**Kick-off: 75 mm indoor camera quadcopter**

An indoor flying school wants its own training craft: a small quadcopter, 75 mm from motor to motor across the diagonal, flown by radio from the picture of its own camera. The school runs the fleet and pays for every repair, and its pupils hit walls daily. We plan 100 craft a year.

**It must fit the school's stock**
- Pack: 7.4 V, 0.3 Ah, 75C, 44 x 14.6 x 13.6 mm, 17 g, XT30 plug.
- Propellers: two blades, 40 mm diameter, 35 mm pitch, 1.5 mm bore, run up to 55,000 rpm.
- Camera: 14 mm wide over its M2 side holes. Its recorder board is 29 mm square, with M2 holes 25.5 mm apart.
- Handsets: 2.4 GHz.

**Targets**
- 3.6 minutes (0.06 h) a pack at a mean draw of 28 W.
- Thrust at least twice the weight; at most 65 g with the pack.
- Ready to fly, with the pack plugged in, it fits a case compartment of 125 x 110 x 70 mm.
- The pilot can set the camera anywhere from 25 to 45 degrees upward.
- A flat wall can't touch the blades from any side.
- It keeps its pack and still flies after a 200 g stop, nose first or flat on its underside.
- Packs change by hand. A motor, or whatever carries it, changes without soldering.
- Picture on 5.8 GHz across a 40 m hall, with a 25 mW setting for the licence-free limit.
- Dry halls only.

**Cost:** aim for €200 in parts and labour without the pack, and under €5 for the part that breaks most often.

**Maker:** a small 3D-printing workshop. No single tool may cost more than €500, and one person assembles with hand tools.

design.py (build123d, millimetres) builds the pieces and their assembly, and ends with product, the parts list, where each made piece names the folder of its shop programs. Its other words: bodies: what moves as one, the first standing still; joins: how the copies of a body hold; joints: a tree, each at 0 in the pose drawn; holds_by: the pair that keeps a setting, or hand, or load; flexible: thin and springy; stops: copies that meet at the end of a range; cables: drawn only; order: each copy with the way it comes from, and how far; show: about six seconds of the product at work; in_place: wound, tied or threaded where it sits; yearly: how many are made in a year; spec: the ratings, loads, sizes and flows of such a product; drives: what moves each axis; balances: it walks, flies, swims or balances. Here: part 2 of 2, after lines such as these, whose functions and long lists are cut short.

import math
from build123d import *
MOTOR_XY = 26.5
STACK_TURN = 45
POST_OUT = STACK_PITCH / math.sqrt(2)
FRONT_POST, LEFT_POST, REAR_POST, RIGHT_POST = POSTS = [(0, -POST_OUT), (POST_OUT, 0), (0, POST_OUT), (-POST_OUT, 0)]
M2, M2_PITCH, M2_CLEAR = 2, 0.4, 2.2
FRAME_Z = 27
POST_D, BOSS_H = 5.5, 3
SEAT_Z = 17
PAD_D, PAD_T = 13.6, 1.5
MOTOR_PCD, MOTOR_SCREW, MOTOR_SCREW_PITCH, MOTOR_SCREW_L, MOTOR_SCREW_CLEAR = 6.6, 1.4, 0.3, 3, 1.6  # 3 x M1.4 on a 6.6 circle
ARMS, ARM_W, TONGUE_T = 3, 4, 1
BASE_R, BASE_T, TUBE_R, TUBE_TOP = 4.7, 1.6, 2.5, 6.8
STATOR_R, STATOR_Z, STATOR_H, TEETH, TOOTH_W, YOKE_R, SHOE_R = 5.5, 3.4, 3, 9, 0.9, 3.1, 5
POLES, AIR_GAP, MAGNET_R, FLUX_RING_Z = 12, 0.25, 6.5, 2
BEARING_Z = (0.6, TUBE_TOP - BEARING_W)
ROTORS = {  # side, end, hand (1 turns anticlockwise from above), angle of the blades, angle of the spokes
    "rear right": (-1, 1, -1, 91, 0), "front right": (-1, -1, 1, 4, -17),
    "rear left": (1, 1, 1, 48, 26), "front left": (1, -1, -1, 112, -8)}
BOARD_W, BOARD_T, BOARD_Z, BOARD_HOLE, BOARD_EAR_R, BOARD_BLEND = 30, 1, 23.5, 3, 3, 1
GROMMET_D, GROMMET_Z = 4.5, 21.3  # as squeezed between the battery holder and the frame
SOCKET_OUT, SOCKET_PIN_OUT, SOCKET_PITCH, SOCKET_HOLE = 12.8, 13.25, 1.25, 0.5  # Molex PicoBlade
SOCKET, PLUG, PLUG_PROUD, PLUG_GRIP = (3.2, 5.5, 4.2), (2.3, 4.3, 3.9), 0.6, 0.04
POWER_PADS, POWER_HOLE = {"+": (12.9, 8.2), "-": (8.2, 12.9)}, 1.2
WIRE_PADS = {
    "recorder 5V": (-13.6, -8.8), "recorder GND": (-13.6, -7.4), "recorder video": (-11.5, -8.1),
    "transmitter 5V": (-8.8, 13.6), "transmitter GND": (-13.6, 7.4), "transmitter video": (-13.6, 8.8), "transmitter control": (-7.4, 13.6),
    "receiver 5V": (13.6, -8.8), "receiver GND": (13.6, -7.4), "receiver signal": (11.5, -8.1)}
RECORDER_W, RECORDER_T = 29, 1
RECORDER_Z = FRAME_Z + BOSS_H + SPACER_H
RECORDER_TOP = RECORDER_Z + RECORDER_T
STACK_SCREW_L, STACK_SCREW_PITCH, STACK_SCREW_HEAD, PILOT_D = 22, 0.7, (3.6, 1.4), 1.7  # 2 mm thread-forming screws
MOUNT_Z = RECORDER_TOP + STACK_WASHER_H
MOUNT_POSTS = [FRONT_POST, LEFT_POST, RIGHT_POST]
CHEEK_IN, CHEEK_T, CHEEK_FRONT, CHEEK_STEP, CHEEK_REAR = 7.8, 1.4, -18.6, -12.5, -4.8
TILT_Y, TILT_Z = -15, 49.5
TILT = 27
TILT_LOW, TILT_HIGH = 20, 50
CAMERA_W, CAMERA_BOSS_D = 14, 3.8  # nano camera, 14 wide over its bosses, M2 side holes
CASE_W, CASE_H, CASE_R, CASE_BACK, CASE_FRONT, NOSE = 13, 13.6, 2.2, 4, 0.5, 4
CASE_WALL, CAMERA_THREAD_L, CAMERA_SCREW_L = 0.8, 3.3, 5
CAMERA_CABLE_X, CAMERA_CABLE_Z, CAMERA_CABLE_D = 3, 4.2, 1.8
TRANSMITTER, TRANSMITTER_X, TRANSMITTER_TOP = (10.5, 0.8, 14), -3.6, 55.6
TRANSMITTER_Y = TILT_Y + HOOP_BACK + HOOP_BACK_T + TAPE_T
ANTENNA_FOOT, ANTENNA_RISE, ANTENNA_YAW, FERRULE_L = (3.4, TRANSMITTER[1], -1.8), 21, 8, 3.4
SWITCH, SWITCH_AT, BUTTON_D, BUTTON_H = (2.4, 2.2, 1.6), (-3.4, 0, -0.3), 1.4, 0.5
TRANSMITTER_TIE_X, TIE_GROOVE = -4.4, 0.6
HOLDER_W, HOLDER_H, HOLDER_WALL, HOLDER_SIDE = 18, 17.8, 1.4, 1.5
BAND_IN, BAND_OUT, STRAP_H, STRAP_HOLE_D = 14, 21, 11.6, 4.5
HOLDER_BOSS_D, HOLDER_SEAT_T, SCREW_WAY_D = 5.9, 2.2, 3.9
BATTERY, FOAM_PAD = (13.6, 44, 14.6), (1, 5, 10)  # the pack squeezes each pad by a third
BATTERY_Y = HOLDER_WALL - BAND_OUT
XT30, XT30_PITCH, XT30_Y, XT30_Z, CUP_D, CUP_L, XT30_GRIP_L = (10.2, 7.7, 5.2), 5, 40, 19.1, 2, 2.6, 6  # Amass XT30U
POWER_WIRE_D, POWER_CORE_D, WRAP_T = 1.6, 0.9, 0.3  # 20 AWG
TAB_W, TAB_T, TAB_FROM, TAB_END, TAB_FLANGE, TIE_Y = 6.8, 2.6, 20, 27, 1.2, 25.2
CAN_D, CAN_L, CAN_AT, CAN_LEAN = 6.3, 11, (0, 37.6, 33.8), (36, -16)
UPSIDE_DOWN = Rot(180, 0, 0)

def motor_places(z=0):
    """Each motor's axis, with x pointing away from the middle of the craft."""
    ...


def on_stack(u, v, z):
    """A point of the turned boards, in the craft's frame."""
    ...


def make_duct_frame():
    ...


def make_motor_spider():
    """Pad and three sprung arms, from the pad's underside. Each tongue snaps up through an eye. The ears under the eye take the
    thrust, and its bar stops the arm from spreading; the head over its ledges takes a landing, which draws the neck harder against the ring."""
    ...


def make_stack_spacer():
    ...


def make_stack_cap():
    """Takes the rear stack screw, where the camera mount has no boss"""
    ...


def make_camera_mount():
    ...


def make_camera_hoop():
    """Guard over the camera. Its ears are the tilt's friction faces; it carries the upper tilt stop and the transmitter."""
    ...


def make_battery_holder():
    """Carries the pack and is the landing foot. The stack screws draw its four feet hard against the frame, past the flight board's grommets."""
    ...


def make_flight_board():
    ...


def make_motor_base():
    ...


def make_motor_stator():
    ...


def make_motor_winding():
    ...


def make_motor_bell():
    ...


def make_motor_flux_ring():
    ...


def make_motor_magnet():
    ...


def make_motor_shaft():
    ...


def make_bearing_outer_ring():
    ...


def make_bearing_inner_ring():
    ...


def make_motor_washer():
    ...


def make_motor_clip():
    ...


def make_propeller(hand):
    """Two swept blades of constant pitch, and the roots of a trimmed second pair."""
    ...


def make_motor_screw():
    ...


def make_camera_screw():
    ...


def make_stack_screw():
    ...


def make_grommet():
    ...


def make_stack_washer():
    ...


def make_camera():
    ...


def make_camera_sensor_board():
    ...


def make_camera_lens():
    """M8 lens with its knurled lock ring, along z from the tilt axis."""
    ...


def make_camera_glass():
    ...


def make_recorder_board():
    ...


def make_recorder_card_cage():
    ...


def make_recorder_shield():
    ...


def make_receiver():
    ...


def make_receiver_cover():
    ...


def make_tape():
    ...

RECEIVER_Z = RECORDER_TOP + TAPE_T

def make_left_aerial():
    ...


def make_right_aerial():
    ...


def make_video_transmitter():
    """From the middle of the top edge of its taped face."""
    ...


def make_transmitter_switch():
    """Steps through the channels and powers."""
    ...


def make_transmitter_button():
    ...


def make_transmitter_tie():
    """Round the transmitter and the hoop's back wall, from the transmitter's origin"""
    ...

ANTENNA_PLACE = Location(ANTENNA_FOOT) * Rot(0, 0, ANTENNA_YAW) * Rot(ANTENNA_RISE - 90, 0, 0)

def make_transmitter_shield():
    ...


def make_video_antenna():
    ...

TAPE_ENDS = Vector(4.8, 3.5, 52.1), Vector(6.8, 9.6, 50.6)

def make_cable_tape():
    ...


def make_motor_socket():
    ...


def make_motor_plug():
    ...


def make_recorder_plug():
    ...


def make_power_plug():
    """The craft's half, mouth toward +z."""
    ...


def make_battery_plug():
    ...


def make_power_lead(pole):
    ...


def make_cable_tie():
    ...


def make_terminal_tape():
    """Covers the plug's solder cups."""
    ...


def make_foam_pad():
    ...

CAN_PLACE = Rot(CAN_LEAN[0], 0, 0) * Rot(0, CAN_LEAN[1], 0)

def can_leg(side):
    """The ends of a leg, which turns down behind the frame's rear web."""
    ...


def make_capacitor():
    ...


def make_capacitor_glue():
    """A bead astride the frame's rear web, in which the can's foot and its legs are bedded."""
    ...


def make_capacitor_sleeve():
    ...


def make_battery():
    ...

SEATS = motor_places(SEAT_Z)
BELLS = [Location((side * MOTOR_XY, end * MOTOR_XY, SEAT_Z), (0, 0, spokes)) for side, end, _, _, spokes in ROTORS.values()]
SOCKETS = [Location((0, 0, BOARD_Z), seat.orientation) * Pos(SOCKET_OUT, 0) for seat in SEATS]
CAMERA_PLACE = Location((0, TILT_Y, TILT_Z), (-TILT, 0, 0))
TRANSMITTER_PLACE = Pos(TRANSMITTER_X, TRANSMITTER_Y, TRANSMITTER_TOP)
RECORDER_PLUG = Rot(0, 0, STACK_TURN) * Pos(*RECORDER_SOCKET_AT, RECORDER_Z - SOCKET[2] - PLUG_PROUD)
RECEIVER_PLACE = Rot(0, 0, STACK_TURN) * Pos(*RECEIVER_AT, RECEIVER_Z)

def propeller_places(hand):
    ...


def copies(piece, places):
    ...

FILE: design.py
if __name__ == "__main__":
    bearing_places = [seat * Pos(0, 0, z) for seat in SEATS for z in BEARING_Z]
    stack = Rot(0, 0, STACK_TURN)
    assembly = Compound(children=[
        Location((0, 0, FRAME_Z)) * make_duct_frame(),  # Duct frame-1
        *copies(make_motor_spider(), motor_places(SEAT_Z - PAD_T)),  # Motor spider
        *copies(make_motor_base(), SEATS),  # Motor base
        *copies(make_motor_stator(), SEATS),  # Motor stator
        *copies(make_motor_winding(), SEATS),  # Motor winding
        *copies(make_bearing_outer_ring(), bearing_places),  # Motor bearing outer ring
        *copies(make_bearing_inner_ring(), bearing_places),  # Motor bearing inner ring
        *copies(make_motor_shaft(), BELLS),  # Motor shaft
        *copies(make_motor_bell(), BELLS),  # Motor bell
        *copies(make_motor_flux_ring(), BELLS),  # Motor rotor ring
        *copies(make_motor_magnet(), [bell * Rot(0, 0, k * 360 / POLES) for bell in BELLS for k in range(POLES)]),  # Motor magnet
        *copies(make_motor_washer(), BELLS),  # Motor washer
        *copies(make_motor_clip(), BELLS),  # Motor clip
        *copies(make_motor_screw(), [seat * Rot(0, 0, k * 360 / ARMS) * Pos(MOTOR_PCD / 2, 0, -PAD_T) * UPSIDE_DOWN for seat in SEATS for k in range(ARMS)]),  # Motor screw
        *copies(make_propeller(-1), propeller_places(-1)),  # Propeller CW
        *copies(make_propeller(1), propeller_places(1)),  # Propeller CCW
        stack * Pos(0, 0, BOARD_Z) * make_flight_board(),  # Flight board-1
        *copies(make_grommet(), [Pos(*post, GROMMET_Z) for post in POSTS]),  # Grommet
        *copies(make_motor_socket(), SOCKETS),  # Motor socket
        *copies(make_motor_plug(), [socket * Pos(0, 0, -SOCKET[2] - PLUG_PROUD) for socket in SOCKETS]),  # Motor plug
        Location() * make_power_lead("+"),  # Plus lead-1
        Location() * make_power_lead("-"),  # Minus lead-1
        Location((0, XT30_Y, XT30_Z), (-90, 0, 0)) * make_power_plug(),  # Power plug-1
        Location(CAN_AT) * make_capacitor(),  # Capacitor-1
        Location(CAN_AT) * CAN_PLACE * make_capacitor_sleeve(),  # Capacitor sleeve-1
        Location(CAN_AT) * make_capacitor_glue(),  # Capacitor glue-1
        Location((0, XT30_Y, XT30_Z)) * make_terminal_tape(),  # Terminal tape-1
        Location() * make_battery_holder(),  # Battery holder-1
        *copies(make_foam_pad(), [Pos(0, 0, HOLDER_H / 2) * place for place in GridLocations(HOLDER_W - 2 * HOLDER_SIDE - FOAM_PAD[0], BAND_IN + BAND_OUT, 2, 2)]),  # Foam pad
        Location((0, TIE_Y, XT30_Z)) * make_cable_tie(),  # Cable tie-1
        Location((0, BATTERY_Y, HOLDER_WALL)) * make_battery(),  # Battery-1
        Location((0, XT30_Y + XT30[1], XT30_Z), (-90, 0, 0)) * make_battery_plug(),  # Battery plug-1
        *copies(make_stack_spacer(), [Pos(*post, FRAME_Z + BOSS_H) for post in POSTS]),  # Stack spacer
        stack * Pos(0, 0, RECORDER_Z) * make_recorder_board(),  # Recorder board-1
        stack * Pos(0, 0, RECORDER_TOP) * make_recorder_card_cage(),  # Recorder card cage-1
        stack * Pos(0, 0, RECORDER_TOP) * make_recorder_shield(),  # Recorder shield-1
        RECORDER_PLUG * make_recorder_plug(),  # Recorder plug-1
        *copies(make_stack_washer(), [Pos(*post, RECORDER_TOP) for post in MOUNT_POSTS]),  # Stack washer
        Location((0, 0, MOUNT_Z)) * make_camera_mount(),  # Camera mount-1
        *copies(make_stack_screw(), [Pos(*post, GROMMET_Z - HOLDER_SEAT_T) * UPSIDE_DOWN for post in POSTS]),  # Stack screw
        Location((*REAR_POST, RECORDER_TOP)) * make_stack_cap(),  # Stack cap-1
        RECEIVER_PLACE * make_tape(),  # Foam tape-1
        RECEIVER_PLACE * make_receiver(),  # Receiver-1
        RECEIVER_PLACE * make_receiver_cover(),  # Receiver cover-1
        Location() * make_left_aerial(),  # Left aerial-1
        Location() * make_right_aerial(),  # Right aerial-1
        Location((0, TILT_Y, TILT_Z)) * make_camera_hoop(),  # Camera hoop-1
        CAMERA_PLACE * make_camera(),  # Camera-1
        CAMERA_PLACE * make_camera_sensor_board(),  # Camera sensor board-1
        CAMERA_PLACE * Rot(90, 0, 0) * make_camera_lens(),  # Camera lens-1
        CAMERA_PLACE * Rot(90, 0, 0) * make_camera_glass(),  # Camera glass-1
        *copies(make_camera_screw(), [Location((side * (CHEEK_IN + CHEEK_T), TILT_Y, TILT_Z), (0, side * 90, 0)) for side in (1, -1)]),  # Camera screw
        TRANSMITTER_PLACE * Location((0.8, 0, -TRANSMITTER[2] / 2 - 1), (-90, 0, 0)) * make_tape(),  # Foam tape-2
        TRANSMITTER_PLACE * make_video_transmitter(),  # Video transmitter-1
        TRANSMITTER_PLACE * make_transmitter_shield(),  # Transmitter shield-1
        TRANSMITTER_PLACE * Pos(SWITCH_AT) * make_transmitter_switch(),  # Transmitter switch-1
        TRANSMITTER_PLACE * Pos(SWITCH_AT) * make_transmitter_button(),  # Transmitter button-1
        Location((TRANSMITTER_TIE_X, TRANSMITTER_Y, TRANSMITTER_TOP)) * make_transmitter_tie(),  # Transmitter tie-1
        TRANSMITTER_PLACE * ANTENNA_PLACE * Pos(0, 0, FERRULE_L) * make_video_antenna(),  # Video antenna-1
        Location(Plane(TAPE_ENDS[0], z_dir=TAPE_ENDS[1] - TAPE_ENDS[0])) * make_cable_tape(),  # Cable tape-1
    ])


# ---------------------------------------------------------------- product

def named(piece, *numbers):
    return [f"{piece}-{n}" for n in numbers]


def rotor_copies(n):
    """What turns with motor n; the motors are numbered as ROTORS lists them."""
    return [f"Motor {part}-{n}" for part in ("bell", "rotor ring", "shaft", "washer", "clip")] + named("Motor bearing inner ring", 2 * n - 1, 2 * n) + named("Motor magnet", *range(POLES * (n - 1) + 1, POLES * n + 1))


def stator_copies(n):
    return [f"Motor {part}-{n}" for part in ("base", "stator", "winding")] + named("Motor bearing outer ring", 2 * n - 1, 2 * n)


def cable(d, finish, *points, start_on="frame"):
    """A lead through its points. A point may bring its direction, as (point, direction); the others take the mean of the two chords."""
    points = [p if isinstance(p, tuple) and len(p) == 2 else (p, None) for p in points]
    places = [Vector(p) for p, _ in points]
    chords = [(b - a).normalized() for a, b in zip(places, places[1:])]
    ways = [before + after if way is None else Vector(way) for (_, way), before, after in zip(points, chords[:1] + chords, chords + chords[-1:])]
    return {"d": d, "finish": finish, "through": [["frame" if k else start_on, list(p), list(way.normalized())] for k, (p, way) in enumerate(zip(places, ways))]}


def at(place, *point):
    return (place * Pos(*point)).position


def motor_lead(n, phase, *bow):
    """One of the three leads of motor n, from its base through the free bow to its plug."""
    seat, socket, k = SEATS[n - 1], SOCKETS[n - 1], phase - 1
    inward, pin = at(seat, -1, 0, 0) - seat.position, at(socket, 0, k * SOCKET_PITCH, -SOCKET[2] - PLUG_PROUD)
    toward, bend = (pin - Vector(*tuple(bow[-1])[:2], pin.Z)).normalized(), 3 * LEAD_D
    return cable(LEAD_D, PHASE_COLOURS[phase], (at(seat, -BASE_R, k * (LEAD_D + 0.1), BASE_T / 2), inward), *bow,
                 (pin - (toward + Vector(UP)) * bend, toward), (pin, UP))


def pad(name):
    return on_stack(*WIRE_PADS[name], BOARD_Z + BOARD_T), UP


def harness_lead(name, colour, k):
    """From its pad round a loop of slack, which lets the recorder be lifted and unplugged, to pin k of the plug."""
    pin, bend = at(RECORDER_PLUG, 0, k * SOCKET_PITCH, 0), 3 * SIGNAL_D
    return cable(SIGNAL_D, colour, pad(name), (on_stack(-5, -8 - k, 30.5 + k), on_stack(1, 0, 0)), (on_stack(k, -4, 29), on_stack(0, 1, -0.2)),
                 (pin + on_stack(bend, 0, -bend), on_stack(-1, 0, 0)), (pin, UP))


def receiver_lead(name, colour, v):
    """From its pad round a loop of slack under the recorder, which lets that be lifted by 15, to the receiver's edge."""
    pad_u, pad_v = WIRE_PADS[name]
    edge, low, high = RECORDER_W / 2 + 0.5, FRAME_Z + 0.5, RECORDER_Z - 2.4
    return cable(SIGNAL_D, colour, pad(name), (on_stack(pad_u - 3, pad_v, low), on_stack(-1, 0, 0)), (on_stack(4, (pad_v + v) / 2, (low + high) / 2), on_stack(0, 0.4, 1)),
                 (on_stack(9, v, high), on_stack(1, 0, 0)), (on_stack(edge - 2.4, v, high), on_stack(1, 0, 0)), (on_stack(edge, v, RECORDER_Z), UP), (on_stack(edge, v, RECEIVER_Z), UP))


def capacitor_lead(pole, colour):
    """From a leg of the capacitor, under the rear bridge and round the holder's foot, to the battery pad."""
    end = on_stack(*POWER_PADS[pole], BOARD_Z)
    side = math.copysign(1, end.X)
    leg, z = can_leg(side)[1] + Vector(CAN_AT), FRAME_Z - 2.5
    return cable(LEAD_D, colour, (leg, DOWN), ((leg.X, leg.Y - 4.5, z), (0, -1, 0)), ((leg.X, 30.5, z), (0, -1, 0)), (side * 4, 24.6, z), ((side * 6.4, POST_OUT + 1, z - 1), (0, -1, -0.4)),
                 (end + Vector(side * 0.8, -0.4, -0.5), (-side, -0.8, 0.3)))


UP, DOWN, BACK = (0, 0, 1), (0, 0, -1), (0, 1, 0)
LEAD_D, SIGNAL_D = 0.9, 0.7  # silicone wire, 28 and 30 AWG
PHASE_COLOURS = BLACK_WIRE, RED_WIRE, YELLOW_WIRE = "black rubber", "#d9532b rubber", "#e3bd1c rubber"
PROPELLERS = ["Propeller CW-1", "Propeller CCW-1", "Propeller CCW-2", "Propeller CW-2"]
MOTORS = range(1, len(ROTORS) + 1)
FOAM_PADS = named("Foam pad", 1, 2, 3, 4)
MOTOR = "brushless outrunner motor 1103, 10000 KV, 7.4 V, 35 W, sensorless"  # 35 W for seconds, 18 W lasting in its propeller's wash
CAMERA = "nano FPV camera 14 mm, 5 V 0.5 W"
RECORDER = "HD recorder board of the camera, 25.5 mm pattern, 5 V 2 W"
RADIO = "radio receiver 2.4 GHz, 5 V 0.15 W, with two aerials"
VIDEO = "video transmitter 5.8 GHz 25 to 200 mW, 5 V 1.5 W, with SmartAudio input, channel button and dipole antenna"
CAPACITOR = "electrolytic capacitor 220 uF 16 V, low ESR, 6.3 x 11"
BLACK, GREY = "#161616 plastic", "#8e927f plastic"
RED = "#e2482a plastic"
CAMERA_COPIES = ["Camera-1", "Camera sensor board-1", "Camera lens-1", "Camera glass-1"]
TRANSMITTER_COPIES = ["Video transmitter-1", "Transmitter shield-1", "Transmitter switch-1", "Transmitter button-1", "Video antenna-1"]

product = {
    "name": "75 mm FPV whoop quadcopter",
    "yearly": 100,
    "pieces": {
        "Duct frame": {"folder": "duct_frame", "material": "PETG", "finish": BLACK},
        "Motor spider": {"folder": "motor_spider", "material": "PA12", "finish": BLACK, "flexible": True},
        "Stack spacer": {"folder": "stack_spacer", "material": "PETG", "finish": GREY},
        "Camera mount": {"folder": "camera_mount", "material": "PETG", "finish": GREY},
        "Stack cap": {"folder": "stack_cap", "material": "PETG", "finish": BLACK},
        "Camera hoop": {"folder": "camera_hoop", "material": "PETG", "finish": "#222222 plastic"},
        "Battery holder": {"folder": "battery_holder", "material": "PA12", "finish": GREY},
        "Flight board": {"folder": "flight_board", "material": "FR4", "finish": BLACK},
        "Motor base": {"bought": MOTOR, "material": "aluminium", "finish": "black paint", "grams": 0.33,
                       "threads": [{"male": False, "d": MOTOR_SCREW, "pitch": MOTOR_SCREW_PITCH, "from": list(hole.position), "to": list(hole.position + Vector(0, 0, BASE_T))} for hole in PolarLocations(MOTOR_PCD / 2, ARMS)]},
        "Motor stator": {"bought": MOTOR, "material": "steel", "finish": "steel", "grams": 0.75},
        "Motor winding": {"bought": MOTOR, "material": "copper", "finish": "copper", "grams": 0.45},
        "Motor bearing outer ring": {"bought": MOTOR, "material": "steel", "finish": "steel", "grams": 0.08},
        "Motor bearing inner ring": {"bought": MOTOR, "material": "steel", "finish": "steel", "grams": 0.03},
        "Motor shaft": {"bought": MOTOR, "material": "steel", "finish": "steel", "grams": 0.2},
        "Motor bell": {"bought": MOTOR, "material": "aluminium", "finish": "black paint", "grams": 0.25},
        "Motor rotor ring": {"bought": MOTOR, "material": "steel", "finish": "black paint", "grams": 0.6},
        "Motor magnet": {"bought": MOTOR, "material": "neodymium", "finish": "nickel", "grams": 0.04},
        "Motor washer": {"bought": MOTOR, "material": "brass", "finish": "brass", "grams": 0.0035},
        "Motor clip": {"bought": MOTOR, "material": "steel", "finish": "blackened steel", "grams": 0.01},
        "Motor screw": {"bought": "pan head screw M1.4x3, cross recess, with a nylon thread lock patch", "material": "steel", "finish": "blackened steel", "grams": 0.06,
                        "threads": [{"male": True, "d": MOTOR_SCREW, "pitch": MOTOR_SCREW_PITCH, "from": [0, 0, 0], "to": [0, 0, -MOTOR_SCREW_L]}]},
        "Propeller CW": {"bought": "propeller 40 mm, pitch 35 mm, two blades, 1.5 mm bore, clockwise", "material": "PC", "finish": RED, "grams": 0.45},
        "Propeller CCW": {"bought": "propeller 40 mm, pitch 35 mm, two blades, 1.5 mm bore, anticlockwise", "material": "PC", "finish": RED, "grams": 0.45},
        "Grommet": {"bought": "flight controller grommet M2, 3 mm hole", "material": "silicone", "finish": "black rubber", "grams": 0.07},
        "Motor socket": {"bought": "socket 1.25 mm, 3 pins, upright", "material": "PA6", "finish": "ivory plastic", "grams": 0.08},
        "Motor plug": {"bought": "plug 1.25 mm, 3 pins, on the motor's leads", "material": "PA6", "finish": "white plastic", "grams": 0.04},
        "Plus lead": {"bought": "silicone wire 20 AWG, red", "material": "copper", "finish": "red rubber", "grams": 0.12, "flexible": True},
        "Minus lead": {"bought": "silicone wire 20 AWG, black", "material": "copper", "finish": "black rubber", "grams": 0.12, "flexible": True},
        "Power plug": {"bought": "XT30U male plug, 15 A, 30 A peak", "material": "brass", "finish": "#d9a520 plastic", "grams": 0.7},
        "Battery plug": {"bought": "XT30U female plug on the battery's leads, 15 A, 30 A peak", "material": "brass", "finish": "#d9a520 plastic", "grams": 0.8},
        "Capacitor": {"bought": CAPACITOR, "material": "aluminium", "finish": "aluminium", "grams": 0.45},
        "Capacitor sleeve": {"bought": CAPACITOR, "material": "PET", "finish": BLACK, "grams": 0.03},
        "Battery": {"bought": "LiPo battery pack with leads, 2S 7.4 V 0.3 Ah 75C, 44 x 14.6 x 13.6", "finish": BLACK, "grams": 17},
        "Recorder board": {"bought": RECORDER, "material": "FR4", "finish": BLACK, "grams": 2.6},
        "Recorder card cage": {"bought": RECORDER, "material": "steel", "finish": "steel", "grams": 0.2},
        "Recorder shield": {"bought": RECORDER, "material": "steel", "finish": "#6b6d6a paint", "grams": 0.2},
        "Stack washer": {"bought": "black nylon spacer for M2, 2.2 x 4 x 1.5", "material": "PA6", "finish": BLACK, "grams": 0.015},
        "Stack screw": {"bought": f"thread-forming pan head screw for plastics 2 x {STACK_SCREW_L}", "material": "steel", "finish": "zinc steel", "grams": 0.49,
                        "threads": [{"male": True, "d": M2, "pitch": -STACK_SCREW_PITCH, "from": [0, 0, 0], "to": [0, 0, -STACK_SCREW_L]}]},
        "Recorder plug": {"bought": "plug 1.25 mm, 3 pins, on the recorder's harness", "material": "PA6", "finish": "white plastic", "grams": 0.04},
        "Foam pad": {"bought": "self-adhesive EVA foam pad 1 mm, 5 x 10", "material": "foam", "finish": "black rubber", "grams": 0.01},
        "Cable tie": {"bought": "cable tie 1.8 x 70, trimmed", "material": "PA6", "finish": BLACK, "grams": 0.07},
        "Transmitter tie": {"bought": "cable tie 1.8 x 70, trimmed", "material": "PA6", "finish": BLACK, "grams": 0.09},
        "Capacitor glue": {"bought": "bead of black two-part epoxy resin", "material": "resin", "finish": BLACK, "grams": 0.1},
        "Terminal tape": {"bought": "self-adhesive insulating tape, wound round the plug's solder cups", "material": "PVC", "finish": BLACK, "grams": 0.02},
        "Foam tape": {"bought": "double-sided foam tape 1 mm, 7 x 7", "material": "foam", "finish": "black rubber", "grams": 0.02},
        "Receiver": {"bought": RADIO, "material": "FR4", "finish": "#d8453c plastic", "grams": 0.35},
        "Receiver cover": {"bought": RADIO, "material": "PET", "finish": "#55595a plastic", "grams": 0.1},
        "Left aerial": {"bought": RADIO, "material": "copper", "finish": "#c9c2bb plastic", "grams": 0.04},
        "Right aerial": {"bought": RADIO, "material": "copper", "finish": "#c9c2bb plastic", "grams": 0.05},
        "Camera": {"bought": CAMERA, "material": "ABS", "finish": "#262626 plastic", "grams": 0.8,
                   "threads": [{"male": False, "d": M2, "pitch": M2_PITCH, "from": [side * CAMERA_W / 2, 0, 0], "to": [side * (CAMERA_W / 2 - CAMERA_THREAD_L), 0, 0]} for side in (1, -1)]},
        "Camera sensor board": {"bought": CAMERA, "material": "FR4", "finish": BLACK, "grams": 0.35},
        "Camera lens": {"bought": CAMERA, "material": "aluminium", "finish": "black paint", "grams": 0.9},
        "Camera glass": {"bought": CAMERA, "material": "glass", "finish": "#20242c plastic", "grams": 0.25},
        "Camera screw": {"bought": f"pan head screw M2x{CAMERA_SCREW_L}, cross recess, with a nylon thread lock patch", "material": "steel", "finish": "blackened steel", "grams": 0.22,
                         "threads": [{"male": True, "d": M2, "pitch": M2_PITCH, "from": [0, 0, 0], "to": [0, 0, -CAMERA_SCREW_L]}]},
        "Video transmitter": {"bought": VIDEO, "material": "FR4", "finish": "#9a9c94 plastic", "grams": 0.4},
        "Transmitter shield": {"bought": VIDEO, "material": "steel", "finish": "steel", "grams": 0.4},
        "Transmitter switch": {"bought": VIDEO, "material": "steel", "finish": "steel", "grams": 0.02},
        "Transmitter button": {"bought": VIDEO, "material": "PA6", "finish": BLACK, "grams": 0.002},
        "Video antenna": {"bought": VIDEO, "material": "brass", "finish": "#3a3a36 plastic", "grams": 0.4},
        "Cable tape": {"bought": "polyimide tape, wound round the camera cable", "material": "PET", "finish": "#d6b020 plastic", "grams": 0.01},  # PET stands for polyimide
    },
    "bodies": {"frame": ["Duct frame-1"], "camera": CAMERA_COPIES + named("Camera screw", 1, 2),
               **{f"{name} rotor": rotor_copies(n) + [PROPELLERS[n - 1]] for n, name in zip(MOTORS, ROTORS)}},
    "joins": [
        # The whole arm springs outward to let its head pass the ledges; the head itself doesn't bend
        *[[f"Motor spider-{n}", "Duct frame-1", "snap"] for n in MOTORS],
        *[[PROPELLERS[n - 1], f"Motor shaft-{n}", "press"] for n in MOTORS],
        *[[f"Motor socket-{n}", "Flight board-1", "solder"] for n in MOTORS],
        *[[lead, other, "solder"] for lead in ("Plus lead-1", "Minus lead-1") for other in ("Flight board-1", "Power plug-1")],
        ["Capacitor glue-1", "Duct frame-1", "glue"], ["Capacitor sleeve-1", "Capacitor glue-1", "glue"], ["Battery-1", "Battery holder-1", "snap"],
        # Plugs hold by their sprung contacts and friction locks, and pull out by hand
        *[[f"Motor plug-{n}", f"Motor socket-{n}", "press"] for n in MOTORS],
        ["Battery plug-1", "Power plug-1", "press"], ["Recorder plug-1", "Recorder board-1", "press"],
        *[[foam, "Battery holder-1", "glue"] for foam in FOAM_PADS],
        ["Cable tie-1", "Battery holder-1", "tie"], ["Terminal tape-1", "Power plug-1", "glue"],
        ["Recorder shield-1", "Recorder board-1", "solder"], ["Recorder card cage-1", "Recorder board-1", "solder"],
        ["Foam tape-1", "Recorder board-1", "glue"], ["Receiver-1", "Foam tape-1", "glue"],
        ["Foam tape-2", "Camera hoop-1", "glue"], ["Video transmitter-1", "Foam tape-2", "glue"],
        ["Transmitter tie-1", "Camera hoop-1", "tie"], ["Transmitter tie-1", "Video transmitter-1", "tie"],
    ],
    "joints": [
        *[{"name": name, "type": "hinge", "on": "frame", "moves": f"{name} rotor", "at": [side * MOTOR_XY, end * MOTOR_XY, SEAT_Z + STATOR_Z], "axis": [0, 0, hand]}
          for name, (side, end, hand, *_) in ROTORS.items()],
        # Set by hand with the two camera screws eased; drawn tight, they clamp cheek, hoop ear and camera together
        {"name": "camera tilt", "type": "hinge", "on": "frame", "moves": "camera", "at": [0, TILT_Y, TILT_Z], "axis": [-1, 0, 0],
         "range": [TILT_LOW - TILT, TILT_HIGH - TILT], "holds_by": ["Camera hoop-1", "Camera-1"]},
    ],
    "stops": [{"joint": "camera tilt", "at": angle - TILT, "between": ["Camera-1", stop]} for angle, stop in ((TILT_LOW, "Camera mount-1"), (TILT_HIGH, "Camera hoop-1"))],
    # 0.95 mN m per ampere over 0.4 A of idle current: 2.5 A at 55,000 rpm, 4.6 A while speeding up. Each rotor lifts about 34 g.
    "drives": [{"joint": name, "by": [f"Motor stator-{n}", f"Motor rotor ring-{n}"], "rated": 0.002, "peak": 0.004, "speed": 330000, "brake": False} for n, name in zip(MOTORS, ROTORS)],
    "balances": True,  # it flies; without power it stands on its holder up to a tilt of about 18 degrees
    # Rails
    #   VBAT  2S pack, 7.4 V (8.4 full), 11 A at full throttle, 19 A while all rotors speed up (the pack gives 22 A): battery
    #         leads, XT30, 20 AWG leads, flight board. Two wires join the capacitor to the same pads. There is no switch, fuse, charger or
    #         protection chip: the radio disarms the motors, the plug isolates, the overlay warns of a low pack, and the pack
    #         is charged off the craft by its own balance lead, which is left undrawn
    #   5 V   step-down converter on the flight board, 1 A: recorder and camera 0.5 A, transmitter 0.3 A, receiver 0.03 A, 3.3 V rail.
    #   3.3 V regulator on the flight board, 0.2 A: processor, gyro, overlay chip and the four drive controllers, 0.11 A together.
    #   USB   feeds the 3.3 V rail on the bench. Its plug goes in from below, through the holder's window, with the pack slid out.
    # Loads
    #   Motors 1 to 4  one three-phase bridge each (5 A lasting), by three 28 AWG leads and a keyed 1.25 mm plug; no brakes,
    #                  no encoders: the drives read the idle phase. Leads and plug come with the motor, and carry more
    #                  than their still-air ratings, in the propeller's wash and for minutes only.
    #   Camera         micro-coax bundle to the recorder. A keyed three-wire harness feeds the recorder and takes its video
    #                  to the overlay chip.
    #   Transmitter    four soldered wires: 5 V, ground, video, and the processor's UART 2, which sets channel and power and
    #                  holds it at 25 mW (0.5 W) until the craft is armed and the propellers cool it.
    #   Receiver       three soldered wires with a loop of slack: 5 V, ground and the processor's UART 1. The gyro is on the flight board.
    "cables": [
        *[motor_lead(n, phase, at(SEATS[n - 1], -13, 1.2 * phase - 0.2, 1.6)) for n in (1, 3) for phase in range(3)],
        *[motor_lead(2, phase, (-21.8 - k, -17.5 + k / 4, 19.2), (-22.6 - k, -12.2 + k / 4, 21.2), (-19.6 - k / 2, -7.8 + 1.2 * k, 20.6)) for phase, k in enumerate((1.1, 0, -1.1))],
        motor_lead(4, 0, (17.5, -21.4, 18.3), (11.6, -18.8, 18.2)),
        motor_lead(4, 1, (17.5, -18.4, 18)),
        motor_lead(4, 2, (21.4, -18.4, 18.3), (20.6, -14, 19), (17.8, -11, 18.6)),
        *[cable(POWER_WIRE_D, colour, ((x, XT30_Y + XT30[1] + XT30_GRIP_L + CUP_L / 2, XT30_Z), (0, 1, 0)), ((x, XT30_Y + 20, XT30_Z - 5), (0, 0, -1)), ((x, XT30_Y + 15, XT30_Z - 10), (0, -1, 0)),
                (x, BATTERY_Y + BATTERY[1], XT30_Z - 10)) for x, colour in ((XT30_PITCH / 2, "red rubber"), (-XT30_PITCH / 2, BLACK_WIRE))],
        *[harness_lead(name, colour, k) for name, colour, k in (("recorder 5V", RED_WIRE, 1), ("recorder GND", BLACK_WIRE, -1), ("recorder video", YELLOW_WIRE, 0))],
        *[receiver_lead(name, colour, v) for name, colour, v in (("receiver 5V", RED_WIRE, -5.6), ("receiver GND", BLACK_WIRE, -3.6), ("receiver signal", "white rubber", -4.6))],
        capacitor_lead("+", RED_WIRE), capacitor_lead("-", BLACK_WIRE),
        cable(LEAD_D, YELLOW_WIRE, pad("transmitter video"), (-16.4, -4.6, 32), (-15.8, -7.4, 38), (-12.9, -13, 43.8), (-13, -14.4, 48.6), (-12.2, -11.6, 51.6), (-10, -8.4, 52.4), ((-8.4, TRANSMITTER_Y, 53), (0.2, 1, 0))),
        cable(SIGNAL_D, BLACK_WIRE, pad("transmitter GND"), (-15.6, -5.6, 32), (-14.9, -7.9, 38), (-12.1, -12.1, 43.8), (-12.1, -13.2, 48.1), (-11.6, -11, 50.7), (-9.8, -8, 51.4), ((-8.4, TRANSMITTER_Y, 51.6), (0.2, 1, 0))),
        cable(LEAD_D, RED_WIRE, pad("transmitter 5V"), (-16.2, 4.9, 32), (-14.6, 7.4, 38), (-8.6, 6, 46), (-6, 3, 52), (-6.2, -0.2, 54.6), ((-6, TRANSMITTER_Y + TRANSMITTER[1], 54.6), (0.1, -1, -0.2))),
        cable(SIGNAL_D, BLACK_WIRE, pad("transmitter control"), (-15.2, 5.8, 32), (-13.6, 6.8, 38), (-9, 5, 45.4), (-7.5, 2.2, 51.2), (-7.4, -0.6, 53.3), ((-7.4, TRANSMITTER_Y + TRANSMITTER[1], 53.3), (0, -1, 0))),
        cable(CAMERA_CABLE_D, BLACK_WIRE, (at(CAMERA_PLACE, CAMERA_CABLE_X, CASE_BACK, CAMERA_CABLE_Z), Plane(CAMERA_PLACE).y_dir),
              *[(end, TAPE_ENDS[1] - TAPE_ENDS[0]) for end in TAPE_ENDS], (9.8, 14, 47.8), (12.6, 15, 43.6), (13, 13.8, 38.6), (on_stack(RECORDER_W / 2 + 1, 0.5, RECORDER_Z), on_stack(-1, 0, -0.8)), start_on="camera"),
    ],
    "order": [
        *[{"group": f"drive {n}", "steps": [
            {"put": [f"Motor spider-{n}"]},
            {"put": stator_copies(n) + rotor_copies(n), "from": UP, "travel": 25},
            {"put": named("Motor screw", *range(ARMS * (n - 1) + 1, ARMS * n + 1)), "from": DOWN, "travel": 8}]} for n in MOTORS],
        {"group": "flight board", "steps": [
            {"put": ["Flight board-1"]},
            {"put": named("Motor socket", *MOTORS), "from": DOWN, "travel": 8},
            {"put": ["Plus lead-1", "Minus lead-1"], "from": DOWN, "travel": 10},
            {"put": ["Power plug-1"], "from": BACK, "travel": 15},
            {"put": named("Grommet", 1, 2, 3, 4), "from": DOWN, "travel": 10}]},
        {"group": "hoop", "steps": [
            {"put": ["Camera hoop-1"]},
            {"put": ["Foam tape-2"], "from": BACK, "travel": 10},
            {"put": TRANSMITTER_COPIES, "from": BACK, "travel": 10},
            {"put": ["Transmitter tie-1"], "in_place": "tied"}]},
        {"group": "holder", "steps": [
            {"put": ["Battery holder-1"]},
            {"put": FOAM_PADS[:2], "from": [1, 0, 0], "travel": 4},
            {"put": FOAM_PADS[2:], "from": [-1, 0, 0], "travel": 4}]},
        # One straight push seats a spider: its three heads find the eyes' mouths, and the ramps spread the arms
        {"group": "airframe", "steps": [
            {"put": ["Duct frame-1"]},
            *[{"put": [f"@drive {n}"], "from": DOWN, "travel": 25} for n in MOTORS]]},
        {"group": "recorder", "steps": [
            {"put": ["Recorder board-1", "Recorder card cage-1", "Recorder shield-1"]},
            {"put": ["Recorder plug-1"], "from": DOWN, "travel": 8}]},
        # The signal wires are soldered to the flight board before it is fitted, and at their upper ends last; they are no pieces
        {"put": ["@holder"]},
        {"put": ["@flight board"], "from": UP, "travel": 20},
        {"put": ["Terminal tape-1"], "in_place": "wound"},
        {"put": ["Cable tie-1"], "in_place": "tied"},
        # The grommets grip the screws, which stand as guide pins for all that follows from above
        {"put": named("Stack screw", 1, 2, 3, 4), "from": DOWN, "travel": 45},
        {"put": ["@airframe"], "from": UP, "travel": 30},
        {"put": named("Motor plug", *MOTORS), "from": DOWN, "travel": 10},
        {"put": named("Stack spacer", 1, 2, 3, 4), "from": UP, "travel": 15},
        {"put": ["@recorder"], "from": UP, "travel": 20},
        {"put": named("Stack washer", 1, 2, 3), "from": UP, "travel": 15},
        # The mount centres on the screws' tips and pushes them back to its seat; one hand holds it, and then the cap, while the other drives them home
        {"put": ["Camera mount-1"], "from": UP, "travel": 20},
        {"put": ["Stack cap-1"], "from": UP, "travel": 15},
        {"put": ["Capacitor-1", "Capacitor sleeve-1"], "from": UP, "travel": 25},
        {"put": ["Capacitor glue-1"], "in_place": "poured"},
        {"put": ["@hoop"], "from": UP, "travel": 25},
        {"put": CAMERA_COPIES, "from": [0, -1, 0], "travel": 25},
        {"put": named("Camera screw", 1), "from": [1, 0, 0], "travel": 10},
        {"put": named("Camera screw", 2), "from": [-1, 0, 0], "travel": 10},
        {"put": ["Foam tape-1"], "from": UP, "travel": 20},
        {"put": ["Receiver-1", "Receiver cover-1", "Left aerial-1", "Right aerial-1"], "path": [[0, 0, 6], [0, 16, 6], [0, 16, 30]]},
        {"put": ["Cable tape-1"], "in_place": "wound"},
        {"put": PROPELLERS, "from": UP, "travel": 15},
        {"put": ["Battery-1"], "from": BACK, "travel": 70},
        {"put": ["Battery plug-1"], "from": BACK, "travel": 15},
    ],
    "show": [
        {"move": {"camera tilt": TILT_HIGH - TILT}, "seconds": 0.8},
        {"move": {"camera tilt": TILT_LOW - TILT}, "seconds": 0.8},
        {"move": {"camera tilt": 0, **{name: 360 for name in ROTORS}}, "seconds": 1.2},
        {"move": {name: 3960 for name in ROTORS}, "seconds": 3.2, "steady": True},
    ],
    # The rings span 99 each way; the bumper stands out before them and the battery's plug behind.
    "spec": {"grams": 59, "size": [109, 99, None], "volts": 7.4, "watts": 28, "run_hours": 0.06, "rpm": 55000},
}
